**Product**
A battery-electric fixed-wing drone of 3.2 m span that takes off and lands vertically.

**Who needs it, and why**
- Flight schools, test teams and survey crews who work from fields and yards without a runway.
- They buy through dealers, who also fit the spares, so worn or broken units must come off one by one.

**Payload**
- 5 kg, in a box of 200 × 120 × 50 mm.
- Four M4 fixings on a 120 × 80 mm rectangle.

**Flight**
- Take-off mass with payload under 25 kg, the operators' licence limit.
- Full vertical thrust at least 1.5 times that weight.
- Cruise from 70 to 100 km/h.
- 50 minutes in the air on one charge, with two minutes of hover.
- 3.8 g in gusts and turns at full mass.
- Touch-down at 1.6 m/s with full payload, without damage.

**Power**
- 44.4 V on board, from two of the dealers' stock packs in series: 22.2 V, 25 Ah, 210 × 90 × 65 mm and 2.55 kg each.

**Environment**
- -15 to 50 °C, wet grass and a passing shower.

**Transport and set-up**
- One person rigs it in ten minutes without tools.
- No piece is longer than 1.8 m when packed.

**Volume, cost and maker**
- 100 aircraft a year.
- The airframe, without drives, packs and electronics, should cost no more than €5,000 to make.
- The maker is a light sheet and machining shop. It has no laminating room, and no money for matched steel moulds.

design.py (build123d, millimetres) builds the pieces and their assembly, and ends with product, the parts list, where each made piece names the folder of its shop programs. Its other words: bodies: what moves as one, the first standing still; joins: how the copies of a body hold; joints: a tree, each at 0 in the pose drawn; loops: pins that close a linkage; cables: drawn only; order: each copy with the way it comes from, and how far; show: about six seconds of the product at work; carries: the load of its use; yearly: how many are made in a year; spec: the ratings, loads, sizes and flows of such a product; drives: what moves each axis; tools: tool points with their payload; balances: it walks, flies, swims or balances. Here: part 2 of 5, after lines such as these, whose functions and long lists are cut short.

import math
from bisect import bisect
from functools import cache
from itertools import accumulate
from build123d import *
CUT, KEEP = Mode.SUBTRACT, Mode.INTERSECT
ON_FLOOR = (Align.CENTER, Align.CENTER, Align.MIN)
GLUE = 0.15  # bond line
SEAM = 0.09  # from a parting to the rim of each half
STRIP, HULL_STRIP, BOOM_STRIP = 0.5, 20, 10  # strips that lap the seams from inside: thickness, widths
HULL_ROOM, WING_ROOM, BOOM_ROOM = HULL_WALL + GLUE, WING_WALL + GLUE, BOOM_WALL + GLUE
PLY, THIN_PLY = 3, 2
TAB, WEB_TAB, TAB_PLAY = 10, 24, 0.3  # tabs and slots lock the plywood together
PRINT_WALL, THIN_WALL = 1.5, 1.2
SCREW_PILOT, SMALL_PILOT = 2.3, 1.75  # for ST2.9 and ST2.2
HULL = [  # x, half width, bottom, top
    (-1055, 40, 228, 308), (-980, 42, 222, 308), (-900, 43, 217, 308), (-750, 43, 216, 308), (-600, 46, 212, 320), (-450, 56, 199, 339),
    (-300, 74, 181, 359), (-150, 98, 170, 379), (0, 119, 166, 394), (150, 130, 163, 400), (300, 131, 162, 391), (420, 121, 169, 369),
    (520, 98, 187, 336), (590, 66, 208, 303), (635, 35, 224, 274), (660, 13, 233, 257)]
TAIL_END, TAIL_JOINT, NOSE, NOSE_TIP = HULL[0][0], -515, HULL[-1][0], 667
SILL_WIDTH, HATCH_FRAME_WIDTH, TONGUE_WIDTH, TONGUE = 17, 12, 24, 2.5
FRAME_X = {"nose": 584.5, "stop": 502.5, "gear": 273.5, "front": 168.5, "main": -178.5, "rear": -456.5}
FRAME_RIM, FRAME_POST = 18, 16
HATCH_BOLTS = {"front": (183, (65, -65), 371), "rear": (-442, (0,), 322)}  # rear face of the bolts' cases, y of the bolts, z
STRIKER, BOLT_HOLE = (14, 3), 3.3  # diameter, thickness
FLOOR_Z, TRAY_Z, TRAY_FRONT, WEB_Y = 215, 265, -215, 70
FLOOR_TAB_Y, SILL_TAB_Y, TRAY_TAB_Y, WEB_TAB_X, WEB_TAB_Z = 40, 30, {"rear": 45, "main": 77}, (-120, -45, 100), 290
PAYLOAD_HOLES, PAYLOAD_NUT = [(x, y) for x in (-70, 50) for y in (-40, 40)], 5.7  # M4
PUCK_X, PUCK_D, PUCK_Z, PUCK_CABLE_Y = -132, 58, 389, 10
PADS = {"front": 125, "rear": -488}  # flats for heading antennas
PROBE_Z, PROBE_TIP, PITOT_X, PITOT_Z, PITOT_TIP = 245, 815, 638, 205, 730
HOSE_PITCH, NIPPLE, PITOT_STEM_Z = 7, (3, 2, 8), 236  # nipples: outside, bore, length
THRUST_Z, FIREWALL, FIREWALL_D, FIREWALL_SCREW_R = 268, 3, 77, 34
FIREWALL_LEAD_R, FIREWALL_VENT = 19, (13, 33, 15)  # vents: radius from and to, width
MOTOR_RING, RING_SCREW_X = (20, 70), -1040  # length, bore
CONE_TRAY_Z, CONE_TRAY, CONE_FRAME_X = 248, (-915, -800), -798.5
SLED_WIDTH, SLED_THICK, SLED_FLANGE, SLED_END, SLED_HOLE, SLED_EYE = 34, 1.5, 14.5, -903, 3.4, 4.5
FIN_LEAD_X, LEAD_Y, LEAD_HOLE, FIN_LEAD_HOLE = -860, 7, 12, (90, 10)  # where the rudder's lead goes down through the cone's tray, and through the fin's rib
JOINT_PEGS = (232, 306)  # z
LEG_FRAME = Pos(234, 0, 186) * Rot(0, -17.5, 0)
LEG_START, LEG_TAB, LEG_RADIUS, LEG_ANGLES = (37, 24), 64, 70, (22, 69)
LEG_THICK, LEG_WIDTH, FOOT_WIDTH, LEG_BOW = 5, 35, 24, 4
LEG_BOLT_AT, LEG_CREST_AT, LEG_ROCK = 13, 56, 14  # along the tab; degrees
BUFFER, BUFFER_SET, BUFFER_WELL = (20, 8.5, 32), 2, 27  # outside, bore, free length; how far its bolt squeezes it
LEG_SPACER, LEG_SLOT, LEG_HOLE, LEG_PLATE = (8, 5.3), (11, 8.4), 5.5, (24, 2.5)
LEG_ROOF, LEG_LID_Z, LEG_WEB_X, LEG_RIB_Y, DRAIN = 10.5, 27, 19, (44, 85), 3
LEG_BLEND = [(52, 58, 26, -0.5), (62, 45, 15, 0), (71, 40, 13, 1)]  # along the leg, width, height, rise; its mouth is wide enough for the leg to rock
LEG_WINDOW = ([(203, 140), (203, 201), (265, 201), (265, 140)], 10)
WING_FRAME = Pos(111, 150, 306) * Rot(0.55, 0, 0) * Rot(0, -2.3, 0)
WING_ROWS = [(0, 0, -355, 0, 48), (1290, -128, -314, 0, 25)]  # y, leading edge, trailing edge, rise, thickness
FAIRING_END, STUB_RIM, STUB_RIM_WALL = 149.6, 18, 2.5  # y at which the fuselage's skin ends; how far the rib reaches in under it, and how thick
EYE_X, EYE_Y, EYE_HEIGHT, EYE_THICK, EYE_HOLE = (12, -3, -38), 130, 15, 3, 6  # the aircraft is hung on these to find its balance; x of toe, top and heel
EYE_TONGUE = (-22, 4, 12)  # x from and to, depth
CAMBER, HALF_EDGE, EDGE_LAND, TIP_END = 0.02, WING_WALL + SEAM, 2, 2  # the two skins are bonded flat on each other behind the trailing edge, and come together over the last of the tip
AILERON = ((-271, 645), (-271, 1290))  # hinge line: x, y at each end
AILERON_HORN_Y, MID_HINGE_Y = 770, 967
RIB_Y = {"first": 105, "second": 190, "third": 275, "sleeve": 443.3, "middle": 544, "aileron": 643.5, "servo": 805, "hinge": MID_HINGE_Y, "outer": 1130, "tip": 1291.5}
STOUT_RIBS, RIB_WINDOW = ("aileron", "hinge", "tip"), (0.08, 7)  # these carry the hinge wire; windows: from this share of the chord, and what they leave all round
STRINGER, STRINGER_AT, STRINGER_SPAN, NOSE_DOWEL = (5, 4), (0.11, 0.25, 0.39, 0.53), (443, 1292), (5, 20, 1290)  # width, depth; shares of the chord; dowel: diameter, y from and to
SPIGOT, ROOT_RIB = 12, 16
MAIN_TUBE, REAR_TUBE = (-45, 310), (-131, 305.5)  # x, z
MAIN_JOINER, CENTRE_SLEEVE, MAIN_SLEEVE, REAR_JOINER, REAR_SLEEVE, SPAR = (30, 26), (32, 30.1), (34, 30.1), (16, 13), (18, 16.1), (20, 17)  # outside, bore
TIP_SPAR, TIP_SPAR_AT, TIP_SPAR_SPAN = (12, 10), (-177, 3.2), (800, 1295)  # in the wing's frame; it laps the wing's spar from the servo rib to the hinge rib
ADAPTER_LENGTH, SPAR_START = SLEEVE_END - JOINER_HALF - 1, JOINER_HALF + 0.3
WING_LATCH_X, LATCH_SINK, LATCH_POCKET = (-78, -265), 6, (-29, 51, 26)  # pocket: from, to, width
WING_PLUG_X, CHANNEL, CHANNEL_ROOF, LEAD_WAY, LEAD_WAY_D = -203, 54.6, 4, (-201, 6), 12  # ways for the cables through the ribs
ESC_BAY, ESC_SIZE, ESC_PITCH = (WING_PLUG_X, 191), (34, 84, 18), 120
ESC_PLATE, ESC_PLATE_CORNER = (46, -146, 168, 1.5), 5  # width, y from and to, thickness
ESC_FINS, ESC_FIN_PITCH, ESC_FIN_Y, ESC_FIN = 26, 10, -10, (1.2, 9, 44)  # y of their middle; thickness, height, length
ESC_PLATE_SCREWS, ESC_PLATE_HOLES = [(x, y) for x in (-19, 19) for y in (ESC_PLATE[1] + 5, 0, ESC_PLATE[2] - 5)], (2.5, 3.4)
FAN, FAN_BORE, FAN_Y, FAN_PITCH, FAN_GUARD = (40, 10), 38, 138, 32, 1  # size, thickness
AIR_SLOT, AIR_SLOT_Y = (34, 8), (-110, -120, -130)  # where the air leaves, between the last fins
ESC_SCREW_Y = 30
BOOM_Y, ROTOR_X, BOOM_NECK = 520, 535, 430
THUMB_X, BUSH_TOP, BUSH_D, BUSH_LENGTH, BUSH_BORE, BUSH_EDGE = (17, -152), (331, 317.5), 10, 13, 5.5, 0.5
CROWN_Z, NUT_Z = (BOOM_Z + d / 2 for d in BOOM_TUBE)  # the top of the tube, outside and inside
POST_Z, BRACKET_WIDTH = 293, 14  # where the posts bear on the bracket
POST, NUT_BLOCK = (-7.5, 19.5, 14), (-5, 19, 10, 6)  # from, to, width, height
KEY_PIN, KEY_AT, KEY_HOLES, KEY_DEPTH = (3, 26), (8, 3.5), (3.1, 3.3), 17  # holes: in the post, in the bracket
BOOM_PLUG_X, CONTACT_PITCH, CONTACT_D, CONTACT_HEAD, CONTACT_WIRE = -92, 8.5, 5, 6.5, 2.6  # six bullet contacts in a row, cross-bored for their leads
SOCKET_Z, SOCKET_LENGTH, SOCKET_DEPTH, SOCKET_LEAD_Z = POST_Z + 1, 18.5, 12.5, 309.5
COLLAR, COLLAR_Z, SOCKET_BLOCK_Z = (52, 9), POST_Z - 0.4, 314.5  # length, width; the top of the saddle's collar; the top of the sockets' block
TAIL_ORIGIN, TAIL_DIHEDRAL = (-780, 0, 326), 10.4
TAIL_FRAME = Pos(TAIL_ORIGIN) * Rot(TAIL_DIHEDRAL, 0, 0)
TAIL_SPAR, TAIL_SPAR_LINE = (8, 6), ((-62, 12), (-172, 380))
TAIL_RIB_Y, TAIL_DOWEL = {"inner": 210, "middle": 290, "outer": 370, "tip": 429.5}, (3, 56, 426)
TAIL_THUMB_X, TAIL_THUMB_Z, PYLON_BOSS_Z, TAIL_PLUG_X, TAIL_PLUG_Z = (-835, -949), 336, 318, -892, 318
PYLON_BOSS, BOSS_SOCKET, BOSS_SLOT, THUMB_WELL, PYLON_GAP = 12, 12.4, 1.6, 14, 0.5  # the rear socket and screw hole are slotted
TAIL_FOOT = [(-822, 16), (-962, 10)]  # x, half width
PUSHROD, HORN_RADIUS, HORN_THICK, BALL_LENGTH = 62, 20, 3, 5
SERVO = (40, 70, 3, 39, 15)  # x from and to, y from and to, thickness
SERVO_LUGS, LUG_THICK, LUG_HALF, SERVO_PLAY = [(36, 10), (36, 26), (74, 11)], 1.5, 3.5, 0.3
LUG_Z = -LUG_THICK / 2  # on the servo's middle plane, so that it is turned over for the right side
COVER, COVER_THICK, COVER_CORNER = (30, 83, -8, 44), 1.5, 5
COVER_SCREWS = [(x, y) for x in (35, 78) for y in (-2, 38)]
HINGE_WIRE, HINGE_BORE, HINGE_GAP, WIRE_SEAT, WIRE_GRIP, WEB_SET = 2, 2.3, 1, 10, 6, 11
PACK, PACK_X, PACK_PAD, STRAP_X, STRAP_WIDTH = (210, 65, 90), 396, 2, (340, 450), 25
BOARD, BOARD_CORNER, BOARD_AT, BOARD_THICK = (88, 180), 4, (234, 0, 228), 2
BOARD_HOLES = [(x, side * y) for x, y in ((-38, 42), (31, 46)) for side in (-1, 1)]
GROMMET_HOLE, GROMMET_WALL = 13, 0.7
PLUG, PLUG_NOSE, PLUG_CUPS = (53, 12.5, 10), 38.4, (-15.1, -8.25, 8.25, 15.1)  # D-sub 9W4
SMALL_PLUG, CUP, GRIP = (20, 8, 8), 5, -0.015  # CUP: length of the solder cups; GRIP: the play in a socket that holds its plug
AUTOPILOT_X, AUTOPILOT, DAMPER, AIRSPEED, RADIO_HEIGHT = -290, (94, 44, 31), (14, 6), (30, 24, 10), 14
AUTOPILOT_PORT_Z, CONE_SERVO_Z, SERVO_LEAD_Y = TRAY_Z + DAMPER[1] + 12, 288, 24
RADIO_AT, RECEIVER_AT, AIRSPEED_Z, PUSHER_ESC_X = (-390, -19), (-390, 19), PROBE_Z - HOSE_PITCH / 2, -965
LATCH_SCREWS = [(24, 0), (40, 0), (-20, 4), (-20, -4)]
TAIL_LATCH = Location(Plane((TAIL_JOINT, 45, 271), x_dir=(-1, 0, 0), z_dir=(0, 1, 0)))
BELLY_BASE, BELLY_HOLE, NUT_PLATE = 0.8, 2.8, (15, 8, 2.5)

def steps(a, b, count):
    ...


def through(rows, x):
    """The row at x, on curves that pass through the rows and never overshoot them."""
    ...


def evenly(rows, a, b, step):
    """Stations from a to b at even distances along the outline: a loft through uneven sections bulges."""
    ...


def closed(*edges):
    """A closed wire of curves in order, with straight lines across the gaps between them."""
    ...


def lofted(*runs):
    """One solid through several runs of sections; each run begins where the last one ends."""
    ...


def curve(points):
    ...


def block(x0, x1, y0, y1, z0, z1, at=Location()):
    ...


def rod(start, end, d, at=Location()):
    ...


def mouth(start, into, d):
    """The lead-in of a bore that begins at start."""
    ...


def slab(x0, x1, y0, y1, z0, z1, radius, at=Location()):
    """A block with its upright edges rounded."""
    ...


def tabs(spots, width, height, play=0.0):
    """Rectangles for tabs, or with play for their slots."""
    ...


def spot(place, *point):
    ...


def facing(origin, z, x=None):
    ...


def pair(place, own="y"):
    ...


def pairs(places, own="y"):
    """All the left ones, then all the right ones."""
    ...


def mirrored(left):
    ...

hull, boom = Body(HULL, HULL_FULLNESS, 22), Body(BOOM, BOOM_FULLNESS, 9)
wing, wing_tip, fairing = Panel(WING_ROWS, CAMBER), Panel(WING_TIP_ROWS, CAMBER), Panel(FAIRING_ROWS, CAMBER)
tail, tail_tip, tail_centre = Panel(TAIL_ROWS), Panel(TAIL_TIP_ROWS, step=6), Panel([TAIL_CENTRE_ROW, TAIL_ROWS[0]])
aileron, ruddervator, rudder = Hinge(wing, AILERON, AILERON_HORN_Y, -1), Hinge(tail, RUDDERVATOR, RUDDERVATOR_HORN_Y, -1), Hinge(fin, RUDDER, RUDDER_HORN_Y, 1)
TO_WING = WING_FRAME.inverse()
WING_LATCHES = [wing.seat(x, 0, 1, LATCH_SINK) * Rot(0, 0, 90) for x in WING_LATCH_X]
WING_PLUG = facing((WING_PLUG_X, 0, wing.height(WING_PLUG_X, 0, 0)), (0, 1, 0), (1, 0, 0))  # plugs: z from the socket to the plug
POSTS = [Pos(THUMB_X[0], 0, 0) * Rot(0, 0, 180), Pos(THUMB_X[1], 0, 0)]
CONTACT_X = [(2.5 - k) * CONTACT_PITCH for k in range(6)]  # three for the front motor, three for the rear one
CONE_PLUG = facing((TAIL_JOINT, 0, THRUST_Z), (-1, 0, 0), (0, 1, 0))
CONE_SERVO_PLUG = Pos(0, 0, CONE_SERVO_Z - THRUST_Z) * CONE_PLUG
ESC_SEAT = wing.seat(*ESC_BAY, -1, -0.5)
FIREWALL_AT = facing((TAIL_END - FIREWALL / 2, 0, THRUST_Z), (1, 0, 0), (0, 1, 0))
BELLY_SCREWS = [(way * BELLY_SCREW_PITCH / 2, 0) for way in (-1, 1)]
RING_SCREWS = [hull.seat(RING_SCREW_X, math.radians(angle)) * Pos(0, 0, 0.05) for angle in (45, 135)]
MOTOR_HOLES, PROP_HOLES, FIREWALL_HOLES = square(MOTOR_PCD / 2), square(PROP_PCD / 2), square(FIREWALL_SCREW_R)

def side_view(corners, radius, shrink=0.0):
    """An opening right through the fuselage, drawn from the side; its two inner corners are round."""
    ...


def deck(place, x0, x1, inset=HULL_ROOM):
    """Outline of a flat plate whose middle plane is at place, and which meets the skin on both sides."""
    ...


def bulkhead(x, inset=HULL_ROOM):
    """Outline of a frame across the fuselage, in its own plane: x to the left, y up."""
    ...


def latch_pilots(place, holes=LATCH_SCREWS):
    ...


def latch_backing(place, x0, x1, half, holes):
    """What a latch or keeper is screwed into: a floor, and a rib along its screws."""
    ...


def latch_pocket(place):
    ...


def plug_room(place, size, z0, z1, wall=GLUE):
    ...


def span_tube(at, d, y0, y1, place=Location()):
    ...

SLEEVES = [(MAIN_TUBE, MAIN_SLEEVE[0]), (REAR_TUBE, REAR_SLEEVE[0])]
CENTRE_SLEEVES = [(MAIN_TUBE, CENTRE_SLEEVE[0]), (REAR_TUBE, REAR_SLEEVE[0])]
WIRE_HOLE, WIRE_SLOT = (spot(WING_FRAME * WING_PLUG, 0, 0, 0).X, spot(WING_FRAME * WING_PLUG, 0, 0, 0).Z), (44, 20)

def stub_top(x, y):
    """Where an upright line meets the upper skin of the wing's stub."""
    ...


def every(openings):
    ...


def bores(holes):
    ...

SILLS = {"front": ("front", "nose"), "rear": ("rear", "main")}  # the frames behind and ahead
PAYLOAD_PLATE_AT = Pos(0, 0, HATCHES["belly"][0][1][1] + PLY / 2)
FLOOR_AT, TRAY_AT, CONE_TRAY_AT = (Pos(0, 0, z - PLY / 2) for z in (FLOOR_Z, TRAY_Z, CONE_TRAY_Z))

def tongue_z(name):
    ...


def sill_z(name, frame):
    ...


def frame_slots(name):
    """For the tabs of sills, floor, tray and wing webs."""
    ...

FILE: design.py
@cache
def make_frame(name):
    x = FRAME_X[name]
    half, low, high = through(HULL, x)
    with BuildPart() as part:
        with BuildSketch():
            add(bulkhead(x))
            if name == "stop":  # half height: the packs butt against it
                with Locations((0, FLOOR_Z + 50)):
                    Rectangle(300, 200, align=(Align.CENTER, Align.MIN), mode=CUT)
                with Locations((0, FLOOR_Z + 25)):
                    SlotOverall(150, 22, mode=CUT)
            elif name == "nose":
                with Locations((0, AIRSPEED_Z)):  # for both hoses
                    SlotOverall(17, 7, rotation=90, mode=CUT)
                with Locations((-36, PROBE_Z + 5), (36, PROBE_Z + 5)):
                    Circle(15, mode=CUT)
            else:  # the two frames of the leg block are solid below
                bottom, top = {"gear": (FLOOR_Z + 6, high), "front": (FLOOR_Z, 322), "main": (low, 322), "rear": (low, 284)}[name]
                with BuildSketch(mode=CUT):
                    add(bulkhead(x, FRAME_RIM))
                    with Locations((0, top)):
                        Rectangle(300, top - bottom, align=(Align.CENTER, Align.MAX), mode=KEEP)
                    if name in ("front", "main"):  # posts for the wing webs
                        with Locations((-WEB_Y, 0), (WEB_Y, 0)):
                            Rectangle(FRAME_POST, 2 * high, mode=CUT)
                if name == "gear":  # its horns end under the sill
                    with Locations((0, sill_z("front", name) - PLY / 2 - 0.4)):
                        Rectangle(300, 200, align=(Align.CENTER, Align.MIN), mode=CUT)
                elif name != "rear":  # for lightness, well above the slot of the rear hatch's tongue
                    with Locations((0, high - (28 if name == "front" else 22))):
                        SlotOverall(*((80, 24) if name == "front" else (60, 14)), mode=CUT)
            if name in ("stop", "rear"):  # the keel's strip passes under
                with Locations((0, low)):
                    Rectangle(2 * half, 2 * (HULL_ROOM + STRIP + 1.3), mode=CUT)
            add(frame_slots(name), mode=CUT)
            for hatch, (behind, ahead) in SILLS.items():
                if name == behind:
                    with Locations([(y, HATCH_BOLTS[hatch][2]) for y in HATCH_BOLTS[hatch][1]]):
                        Circle(BOLT_HOLE / 2, mode=CUT)
                if name == ahead:
                    with Locations((0, tongue_z(hatch) - 0.35)):  # the seal holds the tongue against the top of its slot
                        Rectangle(TONGUE_WIDTH + 0.6, PLY + 1.6, mode=CUT)
        extrude(amount=PLY / 2, both=True)
    return part.part


BAY = (FRAME_X["main"] + PLY / 2, FRAME_X["front"] - PLY / 2)  # between the two wing frames


@cache
def make_payload_plate():
    with BuildPart() as part:
        with BuildSketch():
            add(deck(PAYLOAD_PLATE_AT, *BAY))
            with Locations(PAYLOAD_HOLES):
                Circle(PAYLOAD_NUT / 2, mode=CUT)
            with Locations((-122, 0), (-10, 0), (100, 0)):
                RectangleRounded(70, 100, 15, mode=CUT)
            add(tabs([(x, y) for x in WEB_TAB_X for y in (-WEB_Y, WEB_Y)], WEB_TAB, PLY, TAB_PLAY), mode=CUT)
        extrude(amount=PLY / 2, both=True)
    return part.part


@cache
def make_wing_web():  # carries the joiner sleeves down to the payload plate
    foot = PAYLOAD_PLATE_AT.position.Z + PLY / 2
    with BuildPart() as part:
        with BuildSketch():
            Polygon((BAY[0], foot), (BAY[1], foot), (BAY[1], 340), (MAIN_TUBE[0], 344), (BAY[0], 326), align=None)
            add(tabs([(x, WEB_TAB_Z) for x in BAY], 2 * PLY, WEB_TAB) + tabs([(x, foot) for x in WEB_TAB_X], WEB_TAB, 2 * PLY))
            for at, d in CENTRE_SLEEVES:
                with Locations(at):
                    Circle(d / 2 + GLUE, mode=CUT)
            with Locations(WIRE_HOLE):
                RectangleRounded(*WIRE_SLOT, 6, mode=CUT)
            with Locations((70, 298)):
                SlotOverall(130, 50, mode=CUT)
        extrude(amount=PLY / 2, both=True)
    return part.part


@cache
def make_battery_floor():
    ends = FRAME_X["gear"] + PLY / 2, FRAME_X["stop"] - PLY / 2
    with BuildPart() as part:
        with BuildSketch():
            add(deck(FLOOR_AT, *ends))
            add(tabs([(x, y) for x in ends for y in (-FLOOR_TAB_Y, FLOOR_TAB_Y)], 2 * PLY, TAB))
            with Locations([(x, y * (PACK[1] + 1)) for x in STRAP_X for y in (-1, 1)]):
                SlotOverall(STRAP_WIDTH + 5, 4, mode=CUT)
            with Locations([(PACK_X, y * PACK[1] / 2) for y in (-1, 1)]):
                RectangleRounded(60, 36, 10, mode=CUT)
        extrude(amount=PLY / 2, both=True)
    return part.part


DAMPERS = [(AUTOPILOT_X + x, y) for x in (-36, 36) for y in (-14, 14)]


@cache
def make_avionics_tray():
    ends = {"rear": FRAME_X["rear"] + PLY / 2, "main": FRAME_X["main"] - PLY / 2}
    with BuildPart() as part:
        with BuildSketch():
            add(deck(TRAY_AT, *ends.values()))
            with Locations((ends["main"], 0)):  # the cables come up between its two arms
                RectangleRounded(2 * (ends["main"] - TRAY_FRONT), 2 * WEB_Y, 8, mode=CUT)
            add(tabs([(x, side * TRAY_TAB_Y[frame]) for frame, x in ends.items() for side in (-1, 1)], 2 * PLY, TAB))
            with Locations([(AUTOPILOT_X, y) for y in (-48, 48)]):
                SlotOverall(110, 20, mode=CUT)
        extrude(amount=PLY / 2, both=True)
    return part.part


@cache
def make_cone_tray():
    with BuildPart() as part:
        with BuildSketch():
            add(deck(CONE_TRAY_AT, *CONE_TRAY))
            add(tabs([(CONE_TRAY[1], 0)], 2 * PLY, WEB_TAB))
            with Locations((FIN_LEAD_X, 0)):
                Circle(LEAD_HOLE / 2, mode=CUT)
        extrude(amount=PLY / 2, both=True)
    return part.part


@cache
def make_cone_frame():
    with BuildPart() as part:
        with BuildSketch():
            add(bulkhead(CONE_FRAME_X))
            with Locations((0, CONE_TRAY_Z + 23)):
                RectangleRounded(50, 38, 15, mode=CUT)
            add(tabs([(0, CONE_TRAY_AT.position.Z)], WEB_TAB, PLY, TAB_PLAY), mode=CUT)
        extrude(amount=PLY / 2, both=True)
    return part.part


@cache
def make_joint_ring(way):
    # The two rings of the tail joint: way = 1 in the fuselage, -1 in the cone
    reach = lambda a, b: sorted((TAIL_JOINT + way * a, TAIL_JOINT + way * b))
    length = 34 if way > 0 else 57
    holes, plugs = LATCH_SCREWS[2:] if way > 0 else LATCH_SCREWS[:2], [(CONE_PLUG, PLUG), (CONE_SERVO_PLUG, SMALL_PLUG)]
    with BuildPart() as room:
        add(hull.solid(*reach(2.5, length + 2), HULL_ROOM + PRINT_WALL))
        for place in pair(TAIL_LATCH):
            add(latch_backing(place, -60, 60, 15, holes), mode=CUT)
        add([plug_room(place, size, -size[2], size[2], 2) for place, size in plugs], mode=CUT)
        add([rod((TAIL_JOINT - 16, 0, z), (TAIL_JOINT + 16, 0, z), 13) for z in JOINT_PEGS], mode=CUT)
    with BuildPart() as part:
        add(hull.solid(*reach(0, length), HULL_ROOM))
        add(room.part, mode=CUT)
        for place in pair(TAIL_LATCH):
            add([latch_pocket(place), *latch_pilots(place, holes)], mode=CUT)
        add([plug_room(place, size, -20, 20) for place, size in plugs], mode=CUT)
        for z in JOINT_PEGS:  # steel dowels: bonded in the cone, sliding in the fuselage
            add(rod((TAIL_JOINT - 14, 0, z), (TAIL_JOINT + 17, 0, z), 8.2), mode=CUT)
            add(mouth((TAIL_JOINT, 0, z), (way, 0, 0), 8.2), mode=CUT)
    return part.part


@cache
def make_motor_ring():
    length, bore = MOTOR_RING
    with BuildPart() as room:
        add(rod((0, 0, 0), (0, 0, length + FIREWALL), bore, FIREWALL_AT))
        add([rod((x, y, -1), (x, y, 2 * length), 10, FIREWALL_AT) for x, y in FIREWALL_HOLES], mode=CUT)
    with BuildPart() as part:
        add(hull.solid(TAIL_END, TAIL_END + length, HULL_ROOM))
        add(room.part, mode=CUT)
        add([rod((x, y, 0), (x, y, FIREWALL / 2 + 8), 4, FIREWALL_AT) for x, y in FIREWALL_HOLES], mode=CUT)
        add([rod((0, 0, 0), (0, 0, -8), SMALL_PILOT, place) for place in pairs(RING_SCREWS)], mode=CUT)
    return part.part


@cache
def make_firewall():
    inner, outer, width = FIREWALL_VENT
    with BuildPart() as part:
        with BuildSketch():
            Circle(FIREWALL_D / 2)
            Circle(6, mode=CUT)
            with Locations(MOTOR_HOLES):
                Circle(2.25, mode=CUT)
            with Locations(FIREWALL_HOLES):
                Circle(1.7, mode=CUT)
            with Locations((0, FIREWALL_LEAD_R)):  # the motor's leads and the cooling air pass between the arms of its base
                Circle(GROMMET_HOLE / 2, mode=CUT)
            with PolarLocations((inner + outer) / 2, 3, 180, 270):
                RectangleRounded(outer - inner, width, 4, mode=CUT)
        extrude(amount=FIREWALL / 2, both=True)
    return part.part


SLED_HOLES = [PUSHER_ESC_X - TAIL_END + x for x in (-ESC_SCREW_Y, ESC_SCREW_Y)]
SLED_EYES = [(y, THRUST_Z + z - CONE_TRAY_Z) for y, z in MOTOR_HOLES if z < 0]


@cache
def make_controller_sled():
    """Under two of the pusher's screws, so that motor, firewall and controller slide out as one; its nose rests on the cone's tray."""
    length, t = SLED_END - TAIL_END, SLED_THICK
    with BuildPart() as part:
        with BuildSketch(Plane.XZ) as side:
            Polygon((0, 0), (length, 0), (length, t), (t, t), (t, SLED_FLANGE), (0, SLED_FLANGE), align=None)
            for corner, radius in (((t, t), t), ((0, 0), 2 * t)):
                fillet(side.vertices().sort_by_distance(corner)[0], radius)
        extrude(amount=SLED_WIDTH / 2, both=True)
        add([rod((x, 0, -1), (x, 0, 3), SLED_HOLE) for x in SLED_HOLES] + [rod((-1, y, z), (3, y, z), SLED_EYE) for y, z in SLED_EYES], mode=CUT)
    return part.part


@cache
def make_nose_plug():
    """Rounds off the nose and holds both probes. The chin probe's stem opens into a chamber, and that into the nipple."""
    port = PROBE_Z - HOSE_PITCH
    with BuildPart() as room:  # each side of the web that holds the probes
        add(hull.solid(PITOT_X - 9, NOSE - 6, HULL_ROOM + PRINT_WALL))
        add(block(PITOT_X - 10, NOSE, -6.5, 6.5, 200, 300), mode=CUT)
    with BuildPart() as part:
        add(hull.solid(PITOT_X - 8, NOSE + SEAM, HULL_ROOM))
        add(room.part, mode=CUT)
        add(Solid.make_loft([hull.ring(NOSE + SEAM), Wire.make_circle(6, Plane((NOSE_TIP, 0, PROBE_Z), x_dir=(0, 0, -1), z_dir=(1, 0, 0)))]))
        add(rod((PITOT_X - 9, 0, PROBE_Z), (NOSE_TIP + 1, 0, PROBE_Z), 8.2), mode=CUT)
        add([rod((PITOT_X, 0, PITOT_Z), (PITOT_X, 0, PITOT_STEM_Z), 5.2), rod((PITOT_X, 0, PITOT_Z), (PITOT_X, 0, port + 1.8), 4)], mode=CUT)
        add(rod((PITOT_X - 9, 0, port), (PITOT_X, 0, port), NIPPLE[0] + 0.2), mode=CUT)
    return part.part


@cache
def make_antenna_pad(name):
    x = PADS[name]
    slope = math.degrees(math.atan((through(HULL, x + 10)[2] - through(HULL, x - 10)[2]) / 20))
    with BuildPart() as part:
        add(Pos(x, 0, through(HULL, x)[2]) * Rot(0, -slope, 0) * Pos(0, 0, -6) * Solid.make_cone(17, 14, 8.7))
        add(hull.solid(x - 25, x + 25, -GLUE), mode=CUT)
    return part.part


@cache
def make_puck_seat():
    with BuildPart() as part:
        add(Pos(PUCK_X, 0, PUCK_Z - 14) * Solid.make_cone(24, 20, 14))
        add(hull.solid(PUCK_X - 30, PUCK_X + 30, -GLUE), mode=CUT)
        add(rod((PUCK_X, PUCK_CABLE_Y, PUCK_Z + 1), (PUCK_X, PUCK_CABLE_Y, PUCK_Z - 20), 6), mode=CUT)
    return part.part


@cache
def make_nut_plate():
    # Bonded inside the skin, behind each belly latch and each keeper; tapped M2.5
    length, width, thick = NUT_PLATE
    with BuildPart() as part:
        with BuildSketch():
            RectangleRounded(length, width, 3)
            with Locations(BELLY_SCREWS):
                Circle(1.25, mode=CUT)
        extrude(amount=thick / 2, both=True)
    return part.part


@cache
def make_stub_rib(side=1):
    # Shuts the wing's stub from inside, and holds both sleeves, the socket, the keepers and the eye; drawn in the wing's frame
    if side < 0:
        return mirrored(make_stub_rib(1))
    reach, (x0, x1, depth), top = 3 - LATCH_POCKET[0], EYE_TONGUE, stub_top(EYE_TONGUE[1], EYE_Y)
    with BuildPart() as room:
        add(fairing.solid(-STUB_RIM - 1, -2, HULL_ROOM + STUB_RIM_WALL, 0.14, 0.89))
        add(block(-400, 20, -reach - 1, -STUB_RIM, -50, 50))
        add([*(span_tube(at, d + 4, 132, 160, TO_WING) for at, d in CENTRE_SLEEVES), plug_room(WING_PLUG, PLUG, -PLUG[2], 1, 2),
             block(x0 - 3, x1 + 3, EYE_Y - 4.5, 160, top - depth - 3, 360, TO_WING)], mode=CUT)
        for place in WING_LATCHES:
            add(latch_backing(place, -reach - 2, 1, 15, LATCH_SCREWS[2:]), mode=CUT)
    with BuildPart() as part:
        add(fairing.solid(-reach, 0, HULL_ROOM, 0, 0.96))
        add(room.part, mode=CUT)
        add([span_tube(at, d + 2 * GLUE, 100, 160, TO_WING) for at, d in CENTRE_SLEEVES], mode=CUT)
        add([plug_room(WING_PLUG, PLUG, -20, 1), block(x0 - GLUE, x1 + GLUE, EYE_Y - EYE_THICK / 2 - GLUE, EYE_Y + EYE_THICK / 2 + GLUE, top - depth - 1, 360, TO_WING)], mode=CUT)
        for place in WING_LATCHES:
            add([latch_pocket(place), *latch_pilots(place, LATCH_SCREWS[2:])], mode=CUT)
    return part.part


@cache
def make_eye():
    """A slim blade with a hollow back. Its tongue goes through the skin into the stub's rib."""
    (toe, top, heel), (x0, x1, depth) = EYE_X, EYE_TONGUE
    on_skin = lambda x, rise=0.0: (x, stub_top(x, EYE_Y) + 0.3 + rise)
    foot, centre = stub_top(x1, EYE_Y) - depth, on_skin(top, EYE_HEIGHT - EYE_HOLE)
    with BuildPart() as part:
        with BuildSketch():
            with BuildLine():
                Polyline(on_skin(heel, 1.2), on_skin(heel), on_skin(x0), (x0, foot), (x1, foot), on_skin(x1), on_skin(toe), on_skin(toe, 1.2), on_skin(top + 4.5, EYE_HEIGHT - 2.2),
                         on_skin(top - 3.5, EYE_HEIGHT - 1.3))
                SagittaArc(on_skin(top - 3.5, EYE_HEIGHT - 1.3), on_skin(heel, 1.2), 3)
            make_face()
            with Locations(centre):
                Circle(EYE_HOLE)
                Circle(EYE_HOLE / 2, mode=CUT)
        extrude(amount=EYE_THICK / 2, both=True)
    return part.part


# ---------------------------------------------------------------- legs
def leg_point(along, out=0.0):
    """y and z in the leg's frame, so far along its centre line and so far outside it."""
    a0, a1 = map(math.radians, LEG_ANGLES)
    a = min(a0 + max(along - LEG_TAB, 0) / LEG_RADIUS, a1)
    tab, shin = min(along, LEG_TAB), max(along - LEG_KNEE, 0)
    return (LEG_START[0] + tab * math.cos(a0) + LEG_RADIUS * (math.sin(a) - math.sin(a0)) + shin * math.cos(a1) + out * math.sin(a),
            LEG_START[1] - tab * math.sin(a0) + LEG_RADIUS * (math.cos(a) - math.cos(a0)) - shin * math.sin(a1) + out * math.cos(a))


def leg_plane(along):
    """On the leg's middle plane: x forward, y down the leg, z outward."""
    here, outside = Vector(0, *leg_point(along)), Vector(0, *leg_point(along, 1))
    return facing(here, outside - here, (1, 0, 0))


def shin_length(x):
    """From the knee to the floor, along the leg's inner face at x."""
    top, next_mm = (spot(LEG_FRAME * leg_plane(LEG_KNEE), x, y, -LEG_THICK / 2).Z for y in (0, 1))
    return top / (top - next_mm)


LEG_KNEE = LEG_TAB + LEG_RADIUS * math.radians(LEG_ANGLES[1] - LEG_ANGLES[0])
LEG_TAB_AT = LEG_FRAME * leg_plane(0)
BUFFER_FOOT = BUFFER_SET - BUFFER[2] - LEG_THICK / 2
LEG_SLOT_AT = LEG_BOLT_AT - (LEG_SLOT[0] - LEG_SLOT[1]) / 2  # at rest the spacer stands at its outer end
SHIN = [(LEG_WIDTH / 2, 0), (FOOT_WIDTH / 2, shin_length(FOOT_WIDTH / 2)), (-FOOT_WIDTH / 2, shin_length(-FOOT_WIDTH / 2)), (-LEG_WIDTH / 2, 0)]


def shin():
    with BuildSketch() as sketch:
        with BuildLine():
            for top, foot in (SHIN[:2], SHIN[:1:-1]):  # both edges bow forward, like a sabre
                SagittaArc(top, foot, -LEG_BOW)
            Line(*SHIN[1:3])
            Line(*SHIN[::3])
        make_face()
        fillet(sketch.vertices().sort_by(Axis.Y)[-2:], 2)
    return sketch.sketch


@cache
def make_leg(side=1):
    if side < 0:
        return mirrored(make_leg(1))
    with BuildPart() as part:
        with BuildSketch(Plane.YZ):
            with BuildLine():
                for out in (-LEG_THICK / 2, LEG_THICK / 2):
                    Line(leg_point(0, out), leg_point(LEG_TAB, out))
                    ThreePointArc(*(leg_point(s, out) for s in steps(LEG_TAB, LEG_KNEE, 2)))
                for s in (0, LEG_KNEE):
                    Line(leg_point(s, -LEG_THICK / 2), leg_point(s, LEG_THICK / 2))
            make_face()
        extrude(amount=LEG_WIDTH / 2, both=True)
        with BuildSketch(Plane(leg_plane(LEG_KNEE))):
            add(shin())
        extrude(amount=LEG_THICK / 2, both=True)
        with BuildSketch(Plane(leg_plane(LEG_SLOT_AT))):
            SlotOverall(*LEG_SLOT, rotation=90)
        extrude(amount=LEG_THICK, both=True, mode=CUT)
    return part.part

@cache
def make_leg_block():
    """A saddle, flush with the belly, that blends into both legs and carries the power board."""
    # A box from leg to leg, open only to the belly, takes their bending and houses their buffers; ribs lead the landing to the frame at each end
    (x0, _), (_, top), (x1, _), _ = LEG_WINDOW[0]
    rear, front, rim = FRAME_X["front"] + PLY / 2, FRAME_X["gear"] - PLY / 2, top + 8
    seats, half = pair(LEG_TAB_AT, "x"), LEG_WEB_X + 2
    posts = [Pos(BOARD_AT) * Pos(x, y) for x, y in BOARD_HOLES]
    webs = lambda reach, z0: [block(x - 1, x + 1, -reach, reach, z0, LEG_LID_Z, LEG_FRAME) for x in (-LEG_WEB_X, LEG_WEB_X)]
    with BuildPart() as blend:
        for along, width, height, rise in LEG_BLEND:
            with BuildSketch(Plane((0, along, rise), x_dir=(1, 0, 0), z_dir=(0, 1, 0))):
                RectangleRounded(width, height, height / 4)
        loft()
    with BuildPart() as slot:  # inboard of the crest the tab swings down, outboard of it up
        top, under, swing = LEG_THICK / 2, -LEG_THICK / 2 - 1, math.tan(math.radians(LEG_ROCK))
        with BuildSketch(Plane.YZ) as side:
            Polygon((-2, top), (-2, under - LEG_CREST_AT * swing), (LEG_CREST_AT, under), (LEG_CREST_AT + 30, under), (LEG_CREST_AT + 30, top + 30 * swing), (LEG_CREST_AT, top), align=None)
            fillet(side.vertices().sort_by_distance((LEG_CREST_AT, top))[0], 10)
        extrude(amount=LEG_WIDTH / 2 + 0.3, both=True)
    with BuildPart() as flush:
        add([hull.solid(x0 - 5, x1 + 5), *(seat * blend.part for seat in seats)])
        add(side_view(*LEG_WINDOW, 0.3), mode=KEEP)
    with BuildPart() as ribs:
        add([block(rear, front, side * y - 1, side * y + 1, 150, 250) for y in LEG_RIB_Y for side in (-1, 1)])
        add(block(-LEG_WEB_X, LEG_WEB_X, -50, 50, -50, 50, LEG_FRAME), mode=CUT)
    with BuildPart() as room:
        add(hull.solid(rear + PRINT_WALL, front - PRINT_WALL, HULL_ROOM + PRINT_WALL))
        add([block(-half, half, LEG_CREST_AT - 10, LEG_CREST_AT + 20, -8, LEG_ROOF, seat) for seat in seats], mode=CUT)
        add([*webs(110, -40), ribs.part], mode=CUT)
    with BuildPart() as part:
        add(hull.solid(rear, front, HULL_ROOM))
        add(block(rear - 1, front + 1, -150, 150, 150, rim), mode=KEEP)
        add(flush.part)
        add(room.part, mode=CUT)
        add([*(block(-half, half, -4, LEG_CREST_AT, -5.5, LEG_ROOF, seat) for seat in seats), *webs(52, 0),
             *(block(-half, half, LEG_CREST_AT - 10, LEG_CREST_AT, -7.5, -5, seat) for seat in seats),  # the slot's floor
             block(-LEG_WEB_X, LEG_WEB_X, -LEG_START[0], LEG_START[0], LEG_LID_Z - 3, LEG_LID_Z, LEG_FRAME)])
        add([slab(-38, 38, 174, rim - 8, x - 2, x + 2, 8, Location(Plane.YZ)) for x in (rear, front)], mode=CUT)  # the frames close both ends
        add([rod((0, 0, -30), (0, 0, 0), 8, post) for post in posts])
        add([rod((0, 0, -8), (0, 0, 1), 4, post) for post in posts], mode=CUT)
        add(rod((x0 + 6, 0, 150), (x0 + 6, 0, 170), DRAIN + 1), mode=CUT)  # drains the bay under the power board
        for seat in seats:
            bolt = seat * Pos(0, LEG_BOLT_AT, 0)
            add([seat * slot.part, rod((0, 0, -60), (0, 0, 0), BUFFER_WELL, bolt), rod((0, 0, 0), (0, 0, LEG_ROOF), LEG_SPACER[0] + 0.2, bolt),
                 rod((0, 0, LEG_ROOF), (0, 0, 30), LEG_PLATE[0] + 2, bolt)], mode=CUT)
    return part.part


@cache
def make_leg_plate():
    # One at each end of a leg's spacer: on the block, and under the buffer
    with BuildPart() as part:
        with BuildSketch():
            Circle(LEG_PLATE[0] / 2)
            Circle(LEG_HOLE / 2, mode=CUT)
        extrude(amount=LEG_PLATE[1] / 2, both=True)
    return part.part


# ================================================================ wings, tail and fin
def skin_edge(hinge):
    """How far ahead of the hinge the fixed skins end."""
    return 0.55 * hinge.half(0) + 0.5


def cover_outline(hinge, z0, z1, grow=0.0):
    x0, x1, y0, y1 = COVER
    return slab(x0 - grow, x1 + grow, y0 - grow, y1 + grow, z0, z1, COVER_CORNER + grow, hinge.linkage)


def window(place, x0, x1, y0, y1, radius):
    """A routed opening in a skin, square to the panel, round what stands at place."""
    way = Plane(place).x_dir
    flat = Pos(place.position.X, place.position.Y) * Rot(0, 0, math.degrees(math.atan2(way.Y, way.X)))
    y0, y1 = (y0, y1) if Plane(place).z_dir.Z > 0 else (-y1, -y0)
    return slab(x0, x1, y0, y1, -60, 60, radius, flat)


def servo_window(hinge):
    x0, x1, y0, y1 = COVER
    return window(hinge.linkage * Pos(0, 0, SERVO[4] / 2 - 1), x0 - 0.6, x1 + 0.6, y0 - 0.4, y1 + 0.4, COVER_CORNER)


def on_wing(x, y, face):
    """Where an upright line of the aircraft meets the wing's upper or lower skin."""
    p = spot(TO_WING, x, y, WING_FRAME.position.Z)
    return spot(TO_WING, x, y, spot(WING_FRAME, p.X, p.Y, wing.height(p.X, p.Y, face)).Z)


def wing_openings(face):
    (x, y), _ = AILERON
    if face > 0:
        openings = {"latch seats": [window(Pos(x, 0), -LATCH_POCKET[2] / 2, LATCH_POCKET[2] / 2, -20, LATCH_POCKET[1] + 1, 3) for x in WING_LATCH_X],
                    "holes for the thumb screws' bushes": [rod((0, 0, -60), (0, 0, 60), BUSH_D + 1.2, Pos(on_wing(t, BOOM_Y, face))) for t in THUMB_X]}
    else:
        width, start, end, _ = ESC_PLATE
        under = lambda x, length, width: window(Pos(on_wing(x, BOOM_Y, face)), *(way * (size / 2 + 1.3) for size in (length, width) for way in (-1, 1)), 2.5)
        openings = {"controller bay": [window(ESC_SEAT, -width / 2 - 0.5, width / 2 + 0.5, start - 0.5, end + 0.5, 5)], "servo bay": [servo_window(aileron)],
                    "boom's plug": [under(BOOM_PLUG_X, *COLLAR)], "boom's posts": [under(spot(p, sum(POST[:2]) / 2, 0, 0).X, POST[1] - POST[0], POST[2]) for p in POSTS],
                    "hinge wire's end": [window(Pos(x, y + wire_ends(aileron)[1]), -2.5, 2.5, -20, 16, 2.2)]}
    return {**openings, "aileron's cut-out": [slab(x - 100, x + skin_edge(aileron), y, wing.tip + 0.3, -60, 60, 2.5)]}


TAIL_TILT = Rot(TAIL_DIHEDRAL, 0, 0)
TAIL_WELLS = [((x - TAIL_ORIGIN[0], 0, 18), (0, 0, -1), THUMB_WELL + 0.5, 17) for x in TAIL_THUMB_X]


def tail_foot(z0, z1, grow=0.0):
    corners = [(x + way * grow, side * (half + grow), z0) for side in (1, -1) for (x, half), way in list(zip(TAIL_FOOT, (1, -1)))[::side]]
    face = Face(Wire.make_polygon(corners))
    return Solid.extrude(face.fillet_2d(6 + grow, face.vertices()), (0, 0, z1 - z0))


def tail_openings(face):
    """In the left panel's frame."""
    def routed(corners, radius):
        outline = Face(Wire.make_polygon([(x, y, -40) for x, y in corners]))
        return Solid.extrude(outline.fillet_2d(radius, outline.vertices()), (0, 0, 80))

    edge = [(ruddervator.at(along, skin_edge(ruddervator)).X, y) for along, y in ((0, tail.root - 0.3), (ruddervator.length, tail.tip + 0.3))]
    cut_out = {"ruddervator's cut-out": [routed([*edge, *((x - 90, y) for x, y in edge[::-1])], 2.2)]}
    if face > 0:
        return cut_out
    foot = [(x + way * 0.5 - TAIL_ORIGIN[0], half - 1) for (x, half), way in zip(TAIL_FOOT, (1, -1))]
    wire = ruddervator.frame * Pos(0, wire_ends(ruddervator)[1], 0)
    return {"half of the foot's window": [routed([*foot, *((x, -7) for x, _ in foot[::-1])], 3)], "servo bay": [servo_window(ruddervator)],
            "hinge wire's end": [window(wire, -2.5, 2.5, -10, 12, 2.2)], **cut_out}


def skin_runs(panel, face):
    """The sections of a skin from its root to the end of its upswept tip, in runs. The tail's begin at its middle."""
    tip, tilt = (wing_tip, Location()) if panel is wing else (tail_tip, TAIL_TILT)
    cut = lambda of, y, flat=False: [[spot(tilt, p) for p in line] for line in of.skin(y, face, flat)]
    span = [cut(panel, y) for y in steps(panel.root + SEAM * (panel is wing), panel.tip, 10)]
    sweep = [span[-1], *(cut(tip, y) for y in evenly(tip.rows, tip.root, tip.tip - TIP_END, tip.step)[1:])]
    return [*([[tail_centre.skin(0, face), span[0]]] if panel is tail else []), span, sweep, [sweep[-1], cut(tip, tip.tip, True)]]


def skin_solid(runs):
    section = lambda outer, inner: closed(Edge.make_line(*outer[:2]), curve(outer[1:-1]), Edge.make_line(*outer[-2:]), Edge.make_line(inner[-1], inner[-2]), curve(inner[-2::-1]))
    return lofted(*([section(*lines) for lines in run] for run in runs))


@cache
def make_wing_skin(face, side=1):
    """The upper (face = 1) or lower skin, in one piece with the tip."""
    if side < 0:
        return mirrored(make_wing_skin(face, 1))
    with BuildPart() as part:
        add(skin_solid(skin_runs(wing, face)))
        add(every(wing_openings(face)), mode=CUT)
    return part.part


@cache
def make_tail_skin(face):
    """From tip to tip."""
    with BuildPart() as part:
        add(skin_solid(skin_runs(tail, face)))
        add([TAIL_TILT * opening for opening in every(tail_openings(face))], mode=CUT)
        mirror(about=Plane.XZ)
        if face > 0:
            add(bores(TAIL_WELLS), mode=CUT)
    return part.part


def rib_place(y):
    return Location(Plane.XZ.offset(-y))


def rib_outline(panel, y, thick, last, more=0.0):
    """In the rib's own plane, taken at its outer, smaller face."""
    return Face(Plane.XZ.offset(-y - thick / 2).to_local_coords(panel.ring(y + thick / 2, WING_ROOM + more, 0, last)))


def ahead_of(x):
    return Pos(x + 50, 0) * Face.make_rect(100, 100)


def behind(x):
    return ahead_of(x - 100)


def dowel_x(panel, dowel, y):
    """Where a rib ends, behind the dowel."""
    start, end = panel.dowel(*dowel)
    return start.X + (end.X - start.X) * (y + PLY / 2 - start.Y) / (end.Y - start.Y) - 0.54 * dowel[0] - GLUE


def dowel_place(panel, dowel):
    start, end = panel.dowel(*dowel)
    return facing(start, end - start, (end - start).cross(Vector(0, 0, 1)))


@cache
def make_dowel(panel, dowel):  # backs the seam of the leading edge
    start, end = panel.dowel(*dowel)
    with BuildPart() as part:
        Cylinder(dowel[0] / 2, math.floor((end - start).length), align=ON_FLOOR)
    return part.part


def stringer_point(share, y):
    return wing.point(y, math.sqrt(share), WING_ROOM + STRINGER[1] / 2)


def stringer_place(share):
    """z along the stringer, y toward the skin."""
    start, end = (stringer_point(share, y) for y in STRINGER_SPAN)
    return facing(start, end - start, (stringer_point(share + 0.01, STRINGER_SPAN[0]) - start).cross(end - start).cross(start - end))


@cache
def make_stringer():  # four under each upper skin keep it from wrinkling as the wing bends
    with BuildPart() as part:
        Box(*STRINGER, STRINGER_SPAN[1] - STRINGER_SPAN[0], align=ON_FLOOR)
    return part.part


def tube_in_rib(at, y):
    a, b = (spot(TO_WING, at[0], v, at[1]) for v in (0, 1000))
    p = a + (b - a) * ((y - a.Y) / (b.Y - a.Y))
    return p.X, p.Z


@cache
def make_wing_rib(name):
    y, hinge_x, thick = RIB_Y[name], AILERON[0][0], PLY if name in STOUT_RIBS else THIN_PLY
    on_hinge, spar, inboard = aileron.at(y - AILERON[0][1]).Z, tube_in_rib(MAIN_TUBE, y), y < RIB_Y["sleeve"]
    holes = [(tube_in_rib(at, y), d) for at, d in SLEEVES] if inboard else [(spar, SPAR[0])] * (y <= MID_HINGE_Y)
    holes += [(TIP_SPAR_AT, TIP_SPAR[0])] * (y > TIP_SPAR_SPAN[0]) + [(LEAD_WAY, LEAD_WAY_D)] * (not inboard and y < AILERON_HORN_Y)
    with BuildPart() as part:
        with BuildSketch():
            add(rib_outline(wing_tip, y, thick, 0.95, 0.03) if name == "tip" else rib_outline(wing, y, thick, 0.96))
            add(ahead_of(dowel_x(wing, NOSE_DOWEL, y)), mode=CUT)
            if AILERON[0][1] < y < wing.tip:  # ends at the aileron's web
                add(behind(hinge_x + WEB_SET + PLY), mode=CUT)
            if name == "hinge":  # a lug through the web carries the middle of the hinge wire
                with Locations((hinge_x + WEB_SET / 2 + 2, on_hinge)):
                    SlotOverall(WEB_SET + 12, 8)
            if name in STOUT_RIBS:
                with Locations((hinge_x, on_hinge)):
                    Circle(HINGE_WIRE / 2 + 0.1, mode=CUT)
            for at, d in holes:
                with Locations(at):
                    Circle(d / 2 + GLUE, mode=CUT)
            if inboard:  # an arch over the controllers, which keeps the fan's air on them; the main sleeve comes too near the skin for a web
                with BuildSketch(mode=CUT):
                    add(rib_outline(wing, y, thick, 0.9, CHANNEL_ROOF))
                    with Locations((WING_PLUG_X, -20)):
                        Rectangle(2 * CHANNEL, 40)
                    with Locations((WING_PLUG_X, 0)):
                        Rectangle(CHANNEL, 100, mode=KEEP)
                with Locations((spar[0], spar[1] + 20)):
                    Rectangle(MAIN_SLEEVE[0] / 2, 20, mode=CUT)
            else:
                for share in STRINGER_AT:
                    p, q = (stringer_point(s, y) for s in (share, share - 0.01))
                    with Locations(Pos(p.X, p.Z) * Rot(0, 0, math.degrees(math.atan2(q.Z - p.Z, q.X - p.X))) * Pos(0, 2)):
                        Rectangle(STRINGER[0] + 0.5, STRINGER[1] + 4 + 2 * GLUE, mode=CUT)
            if RIB_Y["sleeve"] <= y < AILERON_HORN_Y:
                nose, end = through(WING_ROWS, y)[:2]
                x0, x1 = spar[0] + SPAR[0] / 2 + RIB_WINDOW[1], nose + RIB_WINDOW[0] * (end - nose)
                with Locations(((x0 + x1) / 2, 2)):
                    SlotOverall(x1 - x0, 2 * wing.height(x1, y, 1) - 2 * RIB_WINDOW[1], mode=CUT)
        extrude(amount=thick / 2, both=True)
    return part.part


def tail_spar_point(y):
    (x0, y0), (x1, y1) = TAIL_SPAR_LINE
    return Vector(x0 + (x1 - x0) * (y - y0) / (y1 - y0), y, 0)


TAIL_SPAR_WAY = tail_spar_point(1) - tail_spar_point(0)
TAIL_SPAR_AT = TAIL_FRAME * facing(tail_spar_point(TAIL_SPAR_LINE[0][1]), TAIL_SPAR_WAY, TAIL_SPAR_WAY.cross(Vector(0, 0, 1)))


@cache
def make_tail_rib(name):
    y, thick = TAIL_RIB_Y[name], PLY if name == "tip" else THIN_PLY
    along = (y - thick / 2 - tail.root) * ruddervator.length / (tail.tip - tail.root)
    with BuildPart() as part:
        with BuildSketch():
            add(Pos(0, -0.13) * rib_outline(tail_tip, y, thick, 0.93, 0.15) if name == "tip" else rib_outline(tail, y, thick, 0.9))
            add(ahead_of(dowel_x(tail, TAIL_DOWEL, y)), mode=CUT)
            if name == "tip":  # carries the hinge wire
                with Locations((ruddervator.at(along + thick / 2).X, 0)):
                    SlotOverall(HINGE_WIRE + 0.5, HINGE_WIRE + 0.2, mode=CUT)
            else:
                add(behind(ruddervator.at(along).X + WEB_SET + PLY + GLUE), mode=CUT)
                with Locations((tail_spar_point(y).X, 0)):
                    SlotOverall(TAIL_SPAR[0] + 1.3, TAIL_SPAR[0] + 2 * GLUE, mode=CUT)
        extrude(amount=thick / 2, both=True)
    return part.part


def web_place(hinge):
    return hinge.frame * Location(Plane.YZ.offset(WEB_SET + PLY / 2))


@cache
def make_hinge_web(hinge):
    # Closes the panel ahead of its control surface
    def edge(along, face):
        p = hinge.at(along, WEB_SET)
        return along, hinge.panel.height(p.X, p.Y, face) - p.Z - face * hinge.panel.room
    start, end = (GLUE, hinge.length - GLUE) if hinge is aileron else (0.3, hinge.length - 1.6)
    with BuildPart() as part:
        with BuildSketch():
            Polygon(edge(start, -1), edge(end, -1), edge(end, 1), edge(start, 1), align=None)
            if hinge is aileron:
                with Locations((MID_HINGE_Y - AILERON[0][1], 0)):
                    Rectangle(PLY + 0.3, 8.4, mode=CUT)
        extrude(amount=PLY / 2, both=True)
    return part.part


@cache
def make_root_rib(side=1):
    # Solid between the sleeves, where the boom's pitching moment passes to the two joiners
    if side < 0:
        return mirrored(make_root_rib(1))
    reach = LATCH_POCKET[1] + 5
    with BuildPart() as room:
        add(wing.solid(2, reach + 1, WING_ROOM + THIN_WALL, 0.1, 0.95))
        add([*(span_tube(at, d + 5, 140, 170, TO_WING) for at, d in SLEEVES), block(REAR_TUBE[0], MAIN_TUBE[0], 140, 170, 250, 350, TO_WING)], mode=CUT)
        add(block(-400, 10, ROOT_RIB, reach + 2, -50, 50))
        for place in WING_LATCHES:
            add(latch_backing(place, -1, reach + 1, 15, LATCH_SCREWS[:2]), mode=CUT)
    with BuildPart() as part:
        add(wing.solid(0, reach, WING_ROOM, 0, 0.97))
        add(room.part, mode=CUT)
        add([span_tube(at, d + 2 * GLUE, 140, 220, TO_WING) for at, d in SLEEVES], mode=CUT)
        add(plug_room(WING_PLUG, PLUG, -1, 20), mode=CUT)
        for place in WING_LATCHES:
            add([latch_pocket(place), *latch_pilots(place, LATCH_SCREWS[:2])], mode=CUT)
    return part.part


BRACKET_ENDS, BRACKET_WEB, BRACKET_CORNER, SERVO_HOLE = (25, -161), 2.4, 3, (-90, 318.7, 5)  # hole for the aileron's lead: x, z, diameter
BRACKET_POCKETS = [(BOOM_PLUG_X - COLLAR[0] / 2 - 0.2, BOOM_PLUG_X + COLLAR[0] / 2 + 0.2, 280, SOCKET_BLOCK_Z + 0.1), (-24, 4, 296, 326)]  # x and z, from and to: for the sockets; for lightness
key_spots = lambda side: [(spot(post, KEY_AT[0], 0, 0).X, side * KEY_AT[1]) for post in POSTS]  # outboard of the boom's plane


@cache
def make_boom_bracket(side=1):
    # The hardpoint, bonded to both sleeves and both skins; drawn about the boom's plane. The boom's posts bear on its two flats.
    # Its holes for the key pins lie outboard, so that the other wing's boom stops 15 mm short of them, where neither contacts nor screws reach
    if side < 0:
        return mirrored(make_boom_bracket(1))
    y, half = BOOM_Y - WING_FRAME.position.Y, BRACKET_WIDTH / 2
    front, rear = (wing.u_at(on_wing(x, BOOM_Y, 1).X, y) for x in BRACKET_ENDS)
    flat = lambda u: (lambda p: (p.X, p.Z))(spot(WING_FRAME, wing.point(y, u, WING_ROOM + 0.05)))
    with BuildPart() as part:
        with BuildSketch(Plane.XZ):
            with BuildLine():
                for face in (1, -1):
                    for a, b in zip(us := steps(front, rear, 4), us[1:]):
                        ThreePointArc(flat(face * a), flat(face * (a + b) / 2), flat(face * b))
                for u in (front, rear):
                    Line(flat(u), flat(-u))
            make_face()
            for at, d in SLEEVES:
                with Locations(at):
                    Circle(d / 2 + 0.1, mode=CUT)
            with Locations([(spot(post, POST[1] + 5.5 - 25, 0, 0).X, POST_Z - 10) for post in POSTS]):
                RectangleRounded(50, 20, 5, mode=CUT)
            with Locations(SERVO_HOLE[:2]):
                Circle(SERVO_HOLE[2] / 2, mode=CUT)
        extrude(amount=half, both=True)
        add([slab(*pocket, BRACKET_WEB - half, half, BRACKET_CORNER, Location(Plane.XZ)) for pocket in BRACKET_POCKETS], mode=CUT)
        for x, top in zip(THUMB_X, BUSH_TOP):
            add([rod((x, 0, CROWN_Z), (x, 0, top), BUSH_BORE), rod((x, 0, top - BUSH_LENGTH), (x, 0, top), BUSH_D)], mode=CUT)
        add([rod((*p, CROWN_Z), (*p, POST_Z + KEY_DEPTH), KEY_HOLES[1]) for p in key_spots(1)], mode=CUT)
    return part.part


@cache
def make_socket_block():
    # Insulates the six sockets from the bracket and from each other, and holds them between its floor and its roof.
    # They go in from the open side, which faces inboard, with their leads soldered on, and are potted there
    length, radius = COLLAR[0], CONTACT_HEAD / 2 + 0.1
    with BuildPart() as part:
        add(block(-length / 2, length / 2, -BRACKET_WIDTH / 2, BRACKET_WIDTH / 2 - BRACKET_WEB - 0.1, POST_Z, SOCKET_BLOCK_Z))
        fillet(part.edges().filter_by(Axis.Y).group_by(Axis.Z)[-1], BRACKET_CORNER)
        with BuildSketch(Plane.XY.offset(SOCKET_Z)):
            with Locations([(x, -BRACKET_WIDTH / 2) for x in CONTACT_X]):
                SlotCenterToCenter(BRACKET_WIDTH, 2 * radius, rotation=90)
        extrude(amount=SOCKET_LENGTH + 0.2, mode=CUT)
        add([rod((x, 0, POST_Z), (x, 0, SOCKET_Z), CONTACT_D + 0.5) for x in CONTACT_X], mode=CUT)
    return part.part


@cache
def make_screw_bush():
    # Takes the thumb screw's squeeze past the upper skin, down to the floor of its bore in the bracket
    with BuildPart() as part:
        Cylinder(BUSH_D / 2 - 0.025, BUSH_LENGTH, align=ON_FLOOR)
        chamfer(part.edges().filter_by(GeomType.CIRCLE), BUSH_EDGE)
        Hole(BUSH_BORE / 2)
    return part.part


ADAPTER_LAND, ADAPTER_WAIST, ADAPTER_RAMP, ADAPTER_EDGE, ADAPTER_BORE = 10, 23, 6, 0.5, SPAR[0] + 0.1


@cache
def make_spar_adapter():
    # Centres the outer spar in the joiner sleeve
    big = MAIN_JOINER[0] / 2
    half = [(ADAPTER_BORE / 2, 0), (big - ADAPTER_EDGE, 0), (big, ADAPTER_EDGE), (big, ADAPTER_LAND), (ADAPTER_WAIST / 2, ADAPTER_LAND + ADAPTER_RAMP)]
    with BuildPart() as part:
        with BuildSketch(Plane.XZ):
            Polygon(*half, *((r, ADAPTER_LENGTH - z) for r, z in half[::-1]), align=None)
        revolve(axis=Axis.Z)
    return part.part


ESC_SCREWS = [(0, a * ESC_PITCH / 2 + b * ESC_SCREW_Y) for a in (-1, 1) for b in (-1, 1)]
FAN_HOLES = [(a * FAN_PITCH / 2, b * FAN_PITCH / 2) for a in (-1, 1) for b in (-1, 1)]
FAN_SCREWS = [(x, FAN_Y + y) for x, y in FAN_HOLES]


@cache
def make_esc_bay(side=1):
    if side < 0:
        return mirrored(make_esc_bay(1))
    width, start, end, _ = ESC_PLATE
    y = ESC_BAY[1]
    with BuildPart() as part:
        add(wing.layer(y - end - 6, y - start + 6, -1, WING_ROOM, WING_ROOM + PRINT_WALL, 0.3, 0.9))
        add(block(-width / 2 - 4, width / 2 + 4, 2 * start, 2 * end, -20, 20, ESC_SEAT), mode=KEEP)
        add(slab(-width / 2, width / 2, start, end, -6, 0, ESC_PLATE_CORNER, ESC_SEAT))
        add(slab(-ESC_SIZE[0] / 2 - 2, ESC_SIZE[0] / 2 + 2, start + 10, end - 10, -20, 5, 2, ESC_SEAT), mode=CUT)
        add([rod((x, y, 0), (x, y, -6), 6, ESC_SEAT) for x, y in ESC_PLATE_SCREWS if not y])
        add([rod((x, y, 1), (x, y, -8), SMALL_PILOT, ESC_SEAT) for x, y in ESC_PLATE_SCREWS], mode=CUT)
        add([rod((x, y, 1), (x, y, -8), 7.5, ESC_SEAT) for x, y in FAN_SCREWS], mode=CUT)
    return part.part


@cache
def make_esc_plate():
    # The rotors' wash passes it by, so a fan at its inboard end blows 9 m3/h along the wing's channel, over both controllers' ribs and out through three slots.
    # That takes 0.65 W/K and the fins in still air 0.4: 43 W in hover warm the controllers by 41 K at most. The air may be wet, so they are potted units
    width, start, end, thick = ESC_PLATE
    with BuildPart() as part:
        with BuildSketch():
            with Locations((0, (start + end) / 2)):
                RectangleRounded(width, end - start, ESC_PLATE_CORNER)
            for spots, d in (*zip((ESC_PLATE_SCREWS, ESC_SCREWS + FAN_SCREWS), ESC_PLATE_HOLES), ([(0, FAN_Y)], FAN_BORE)):
                with Locations(spots):
                    Circle(d / 2, mode=CUT)
            with Locations([(0, y) for y in AIR_SLOT_Y]):
                SlotOverall(*AIR_SLOT, mode=CUT)
        extrude(amount=thick)
        with BuildSketch(Plane.XY.offset(thick)):
            with Locations((0, ESC_FIN_Y)), GridLocations(0, ESC_FIN_PITCH, 1, ESC_FINS):
                Rectangle(ESC_FIN[2], ESC_FIN[0])
        extrude(amount=ESC_FIN[1])
    return part.part


def servo_room(hinge):
    """The servo's pocket, the arm's swing, an open slot for its plugged lead and the lead's way on, seats for the lugs and all pilot holes."""
    x0, x1, y0, y1, thick = SERVO
    at, top, play, lug = hinge.linkage, thick / 2, SERVO_PLAY, LUG_HALF + SERVO_PLAY
    return [block(x0 - play, x1 + play, y0 - play, y1 + play, -top - play, 20, at), block(PUSHROD - 11, PUSHROD + 11, -5, y0, -top + 1, 20, at),
            *(cut for x, y in SERVO_LUGS for cut in (block(x - 4.3, x + 4.3, y - lug, y + lug, LUG_Z, 20, at), rod((x, y, top), (x, y, -top - 1), SMALL_PILOT, at))),
            block(x1, COVER[1] - PRINT_WALL, SERVO_LEAD_Y - 5, SERVO_LEAD_Y + 5, -6.6, 20, at), rod((x1, SERVO_LEAD_Y, -2), (x1 + 25, SERVO_LEAD_Y, -2), 9, at),
            *(rod((x, y, top + 1), (x, y, top - 7), SMALL_PILOT, at) for x, y in COVER_SCREWS)]


@cache
def make_servo_bay(hinge, side=1):
    if side < 0:
        return mirrored(make_servo_bay(hinge, 1))
    panel, top, (x0, x1, y0, y1) = hinge.panel, SERVO[4] / 2, COVER
    y = hinge.linkage.position.Y
    with BuildPart() as part:
        add(panel.layer(y - 80, y + 80, hinge.side, panel.room, panel.room + 1.5, 0.3, 0.92))
        add(slab(x0 - 6, x1 + 6, y0 - 6, y1 + 6, -5, 20, 8, hinge.linkage), mode=KEEP)
        add(cover_outline(hinge, -1, top))
        add([block(x - 5.5, x + 5.5, y - 5, y + 5, -top, 0, hinge.linkage) for x, y in SERVO_LUGS])
        add(servo_room(hinge), mode=CUT)
    return part.part


@cache
def make_servo_cover():
    x0, x1, y0, y1 = COVER
    with BuildPart() as part:
        with BuildSketch():
            with Locations(((x0 + x1) / 2, (y0 + y1) / 2)):
                RectangleRounded(x1 - x0, y1 - y0, COVER_CORNER)
            with Locations(COVER_SCREWS):
                Circle(1.25, mode=CUT)
            with Locations((PUSHROD, 0)):
                SlotOverall(22, HORN_THICK + 2, mode=CUT)
        extrude(amount=COVER_THICK / 2, both=True)
    return part.part


def horn():
    """The blade that the pushrod pulls, in the plane of the linkage."""
    with BuildSketch() as sketch:
        Polygon((-24, 0), (-2, 0), (-2, 5), (3.4, HORN_RADIUS - 1), (-2.5, HORN_RADIUS + 2.5), align=None)
        with Locations((0, HORN_RADIUS)):
            Circle(3.6)
            Circle(1.1, mode=CUT)
    return sketch.sketch


def flap(hinge, start, end, bays):
    """A hollow control surface from start to end along its hinge: round nose, ribs, a way for the powder."""
    panel = hinge.panel
    y0, y1 = hinge.at(start).Y - 16, hinge.at(end).Y + 16
    ribs = steps(start, end, bays)
    with BuildPart() as room:
        add(panel.solid(y0 - 1, y1 + 1, 0.9, 0.6, 0.965))
        add(hinge.behind(-2.2, start + 2, end - 2), mode=KEEP)
        add([hinge.behind(0, s - 1, s + 1) for s in ribs[1:-1]], mode=CUT)
        add(hinge.behind(0, hinge.horn - 4, hinge.horn + 4), mode=CUT)
    # the wire bears only at the ribs, so that no long bore has to be cleared of powder
    reliefs = [block(-3, 2.4, max(a, 2) + 5, min(b, hinge.length - 2) - 5, -1.5, 1.5, hinge.frame) for a, b in zip(ribs, ribs[1:])]
    with BuildPart() as part:
        add(panel.solid(y0, y1))
        add(hinge.behind(0, start, end), mode=KEEP)
        add(hinge.nose(start, end, -0.2))
        add(room.part, mode=CUT)
        with BuildSketch(Plane(hinge.linkage * Location(Plane.XZ))):
            add(horn())
        extrude(amount=HORN_THICK / 2, both=True)
        add(reliefs, mode=CUT)
        add([rod(hinge.at(start - 1), hinge.at(end + 1), HINGE_BORE), rod(hinge.at(start - 1, -9), hinge.at(end + 1, -9), 4.2)], mode=CUT)
    return part.part


AILERON_EDGE = spot(aileron.frame.inverse(), wing.point(aileron.start.Y, 1) - Vector(0, 0, HALF_EDGE))
AILERON_AT = aileron.frame * Rot(0, -math.degrees(math.atan(AILERON_EDGE.Z / AILERON_EDGE.X)), 0)  # its skins part at z = 0, through hinge and trailing edge
AILERON_NOTCH = MID_HINGE_Y - AILERON[0][1]
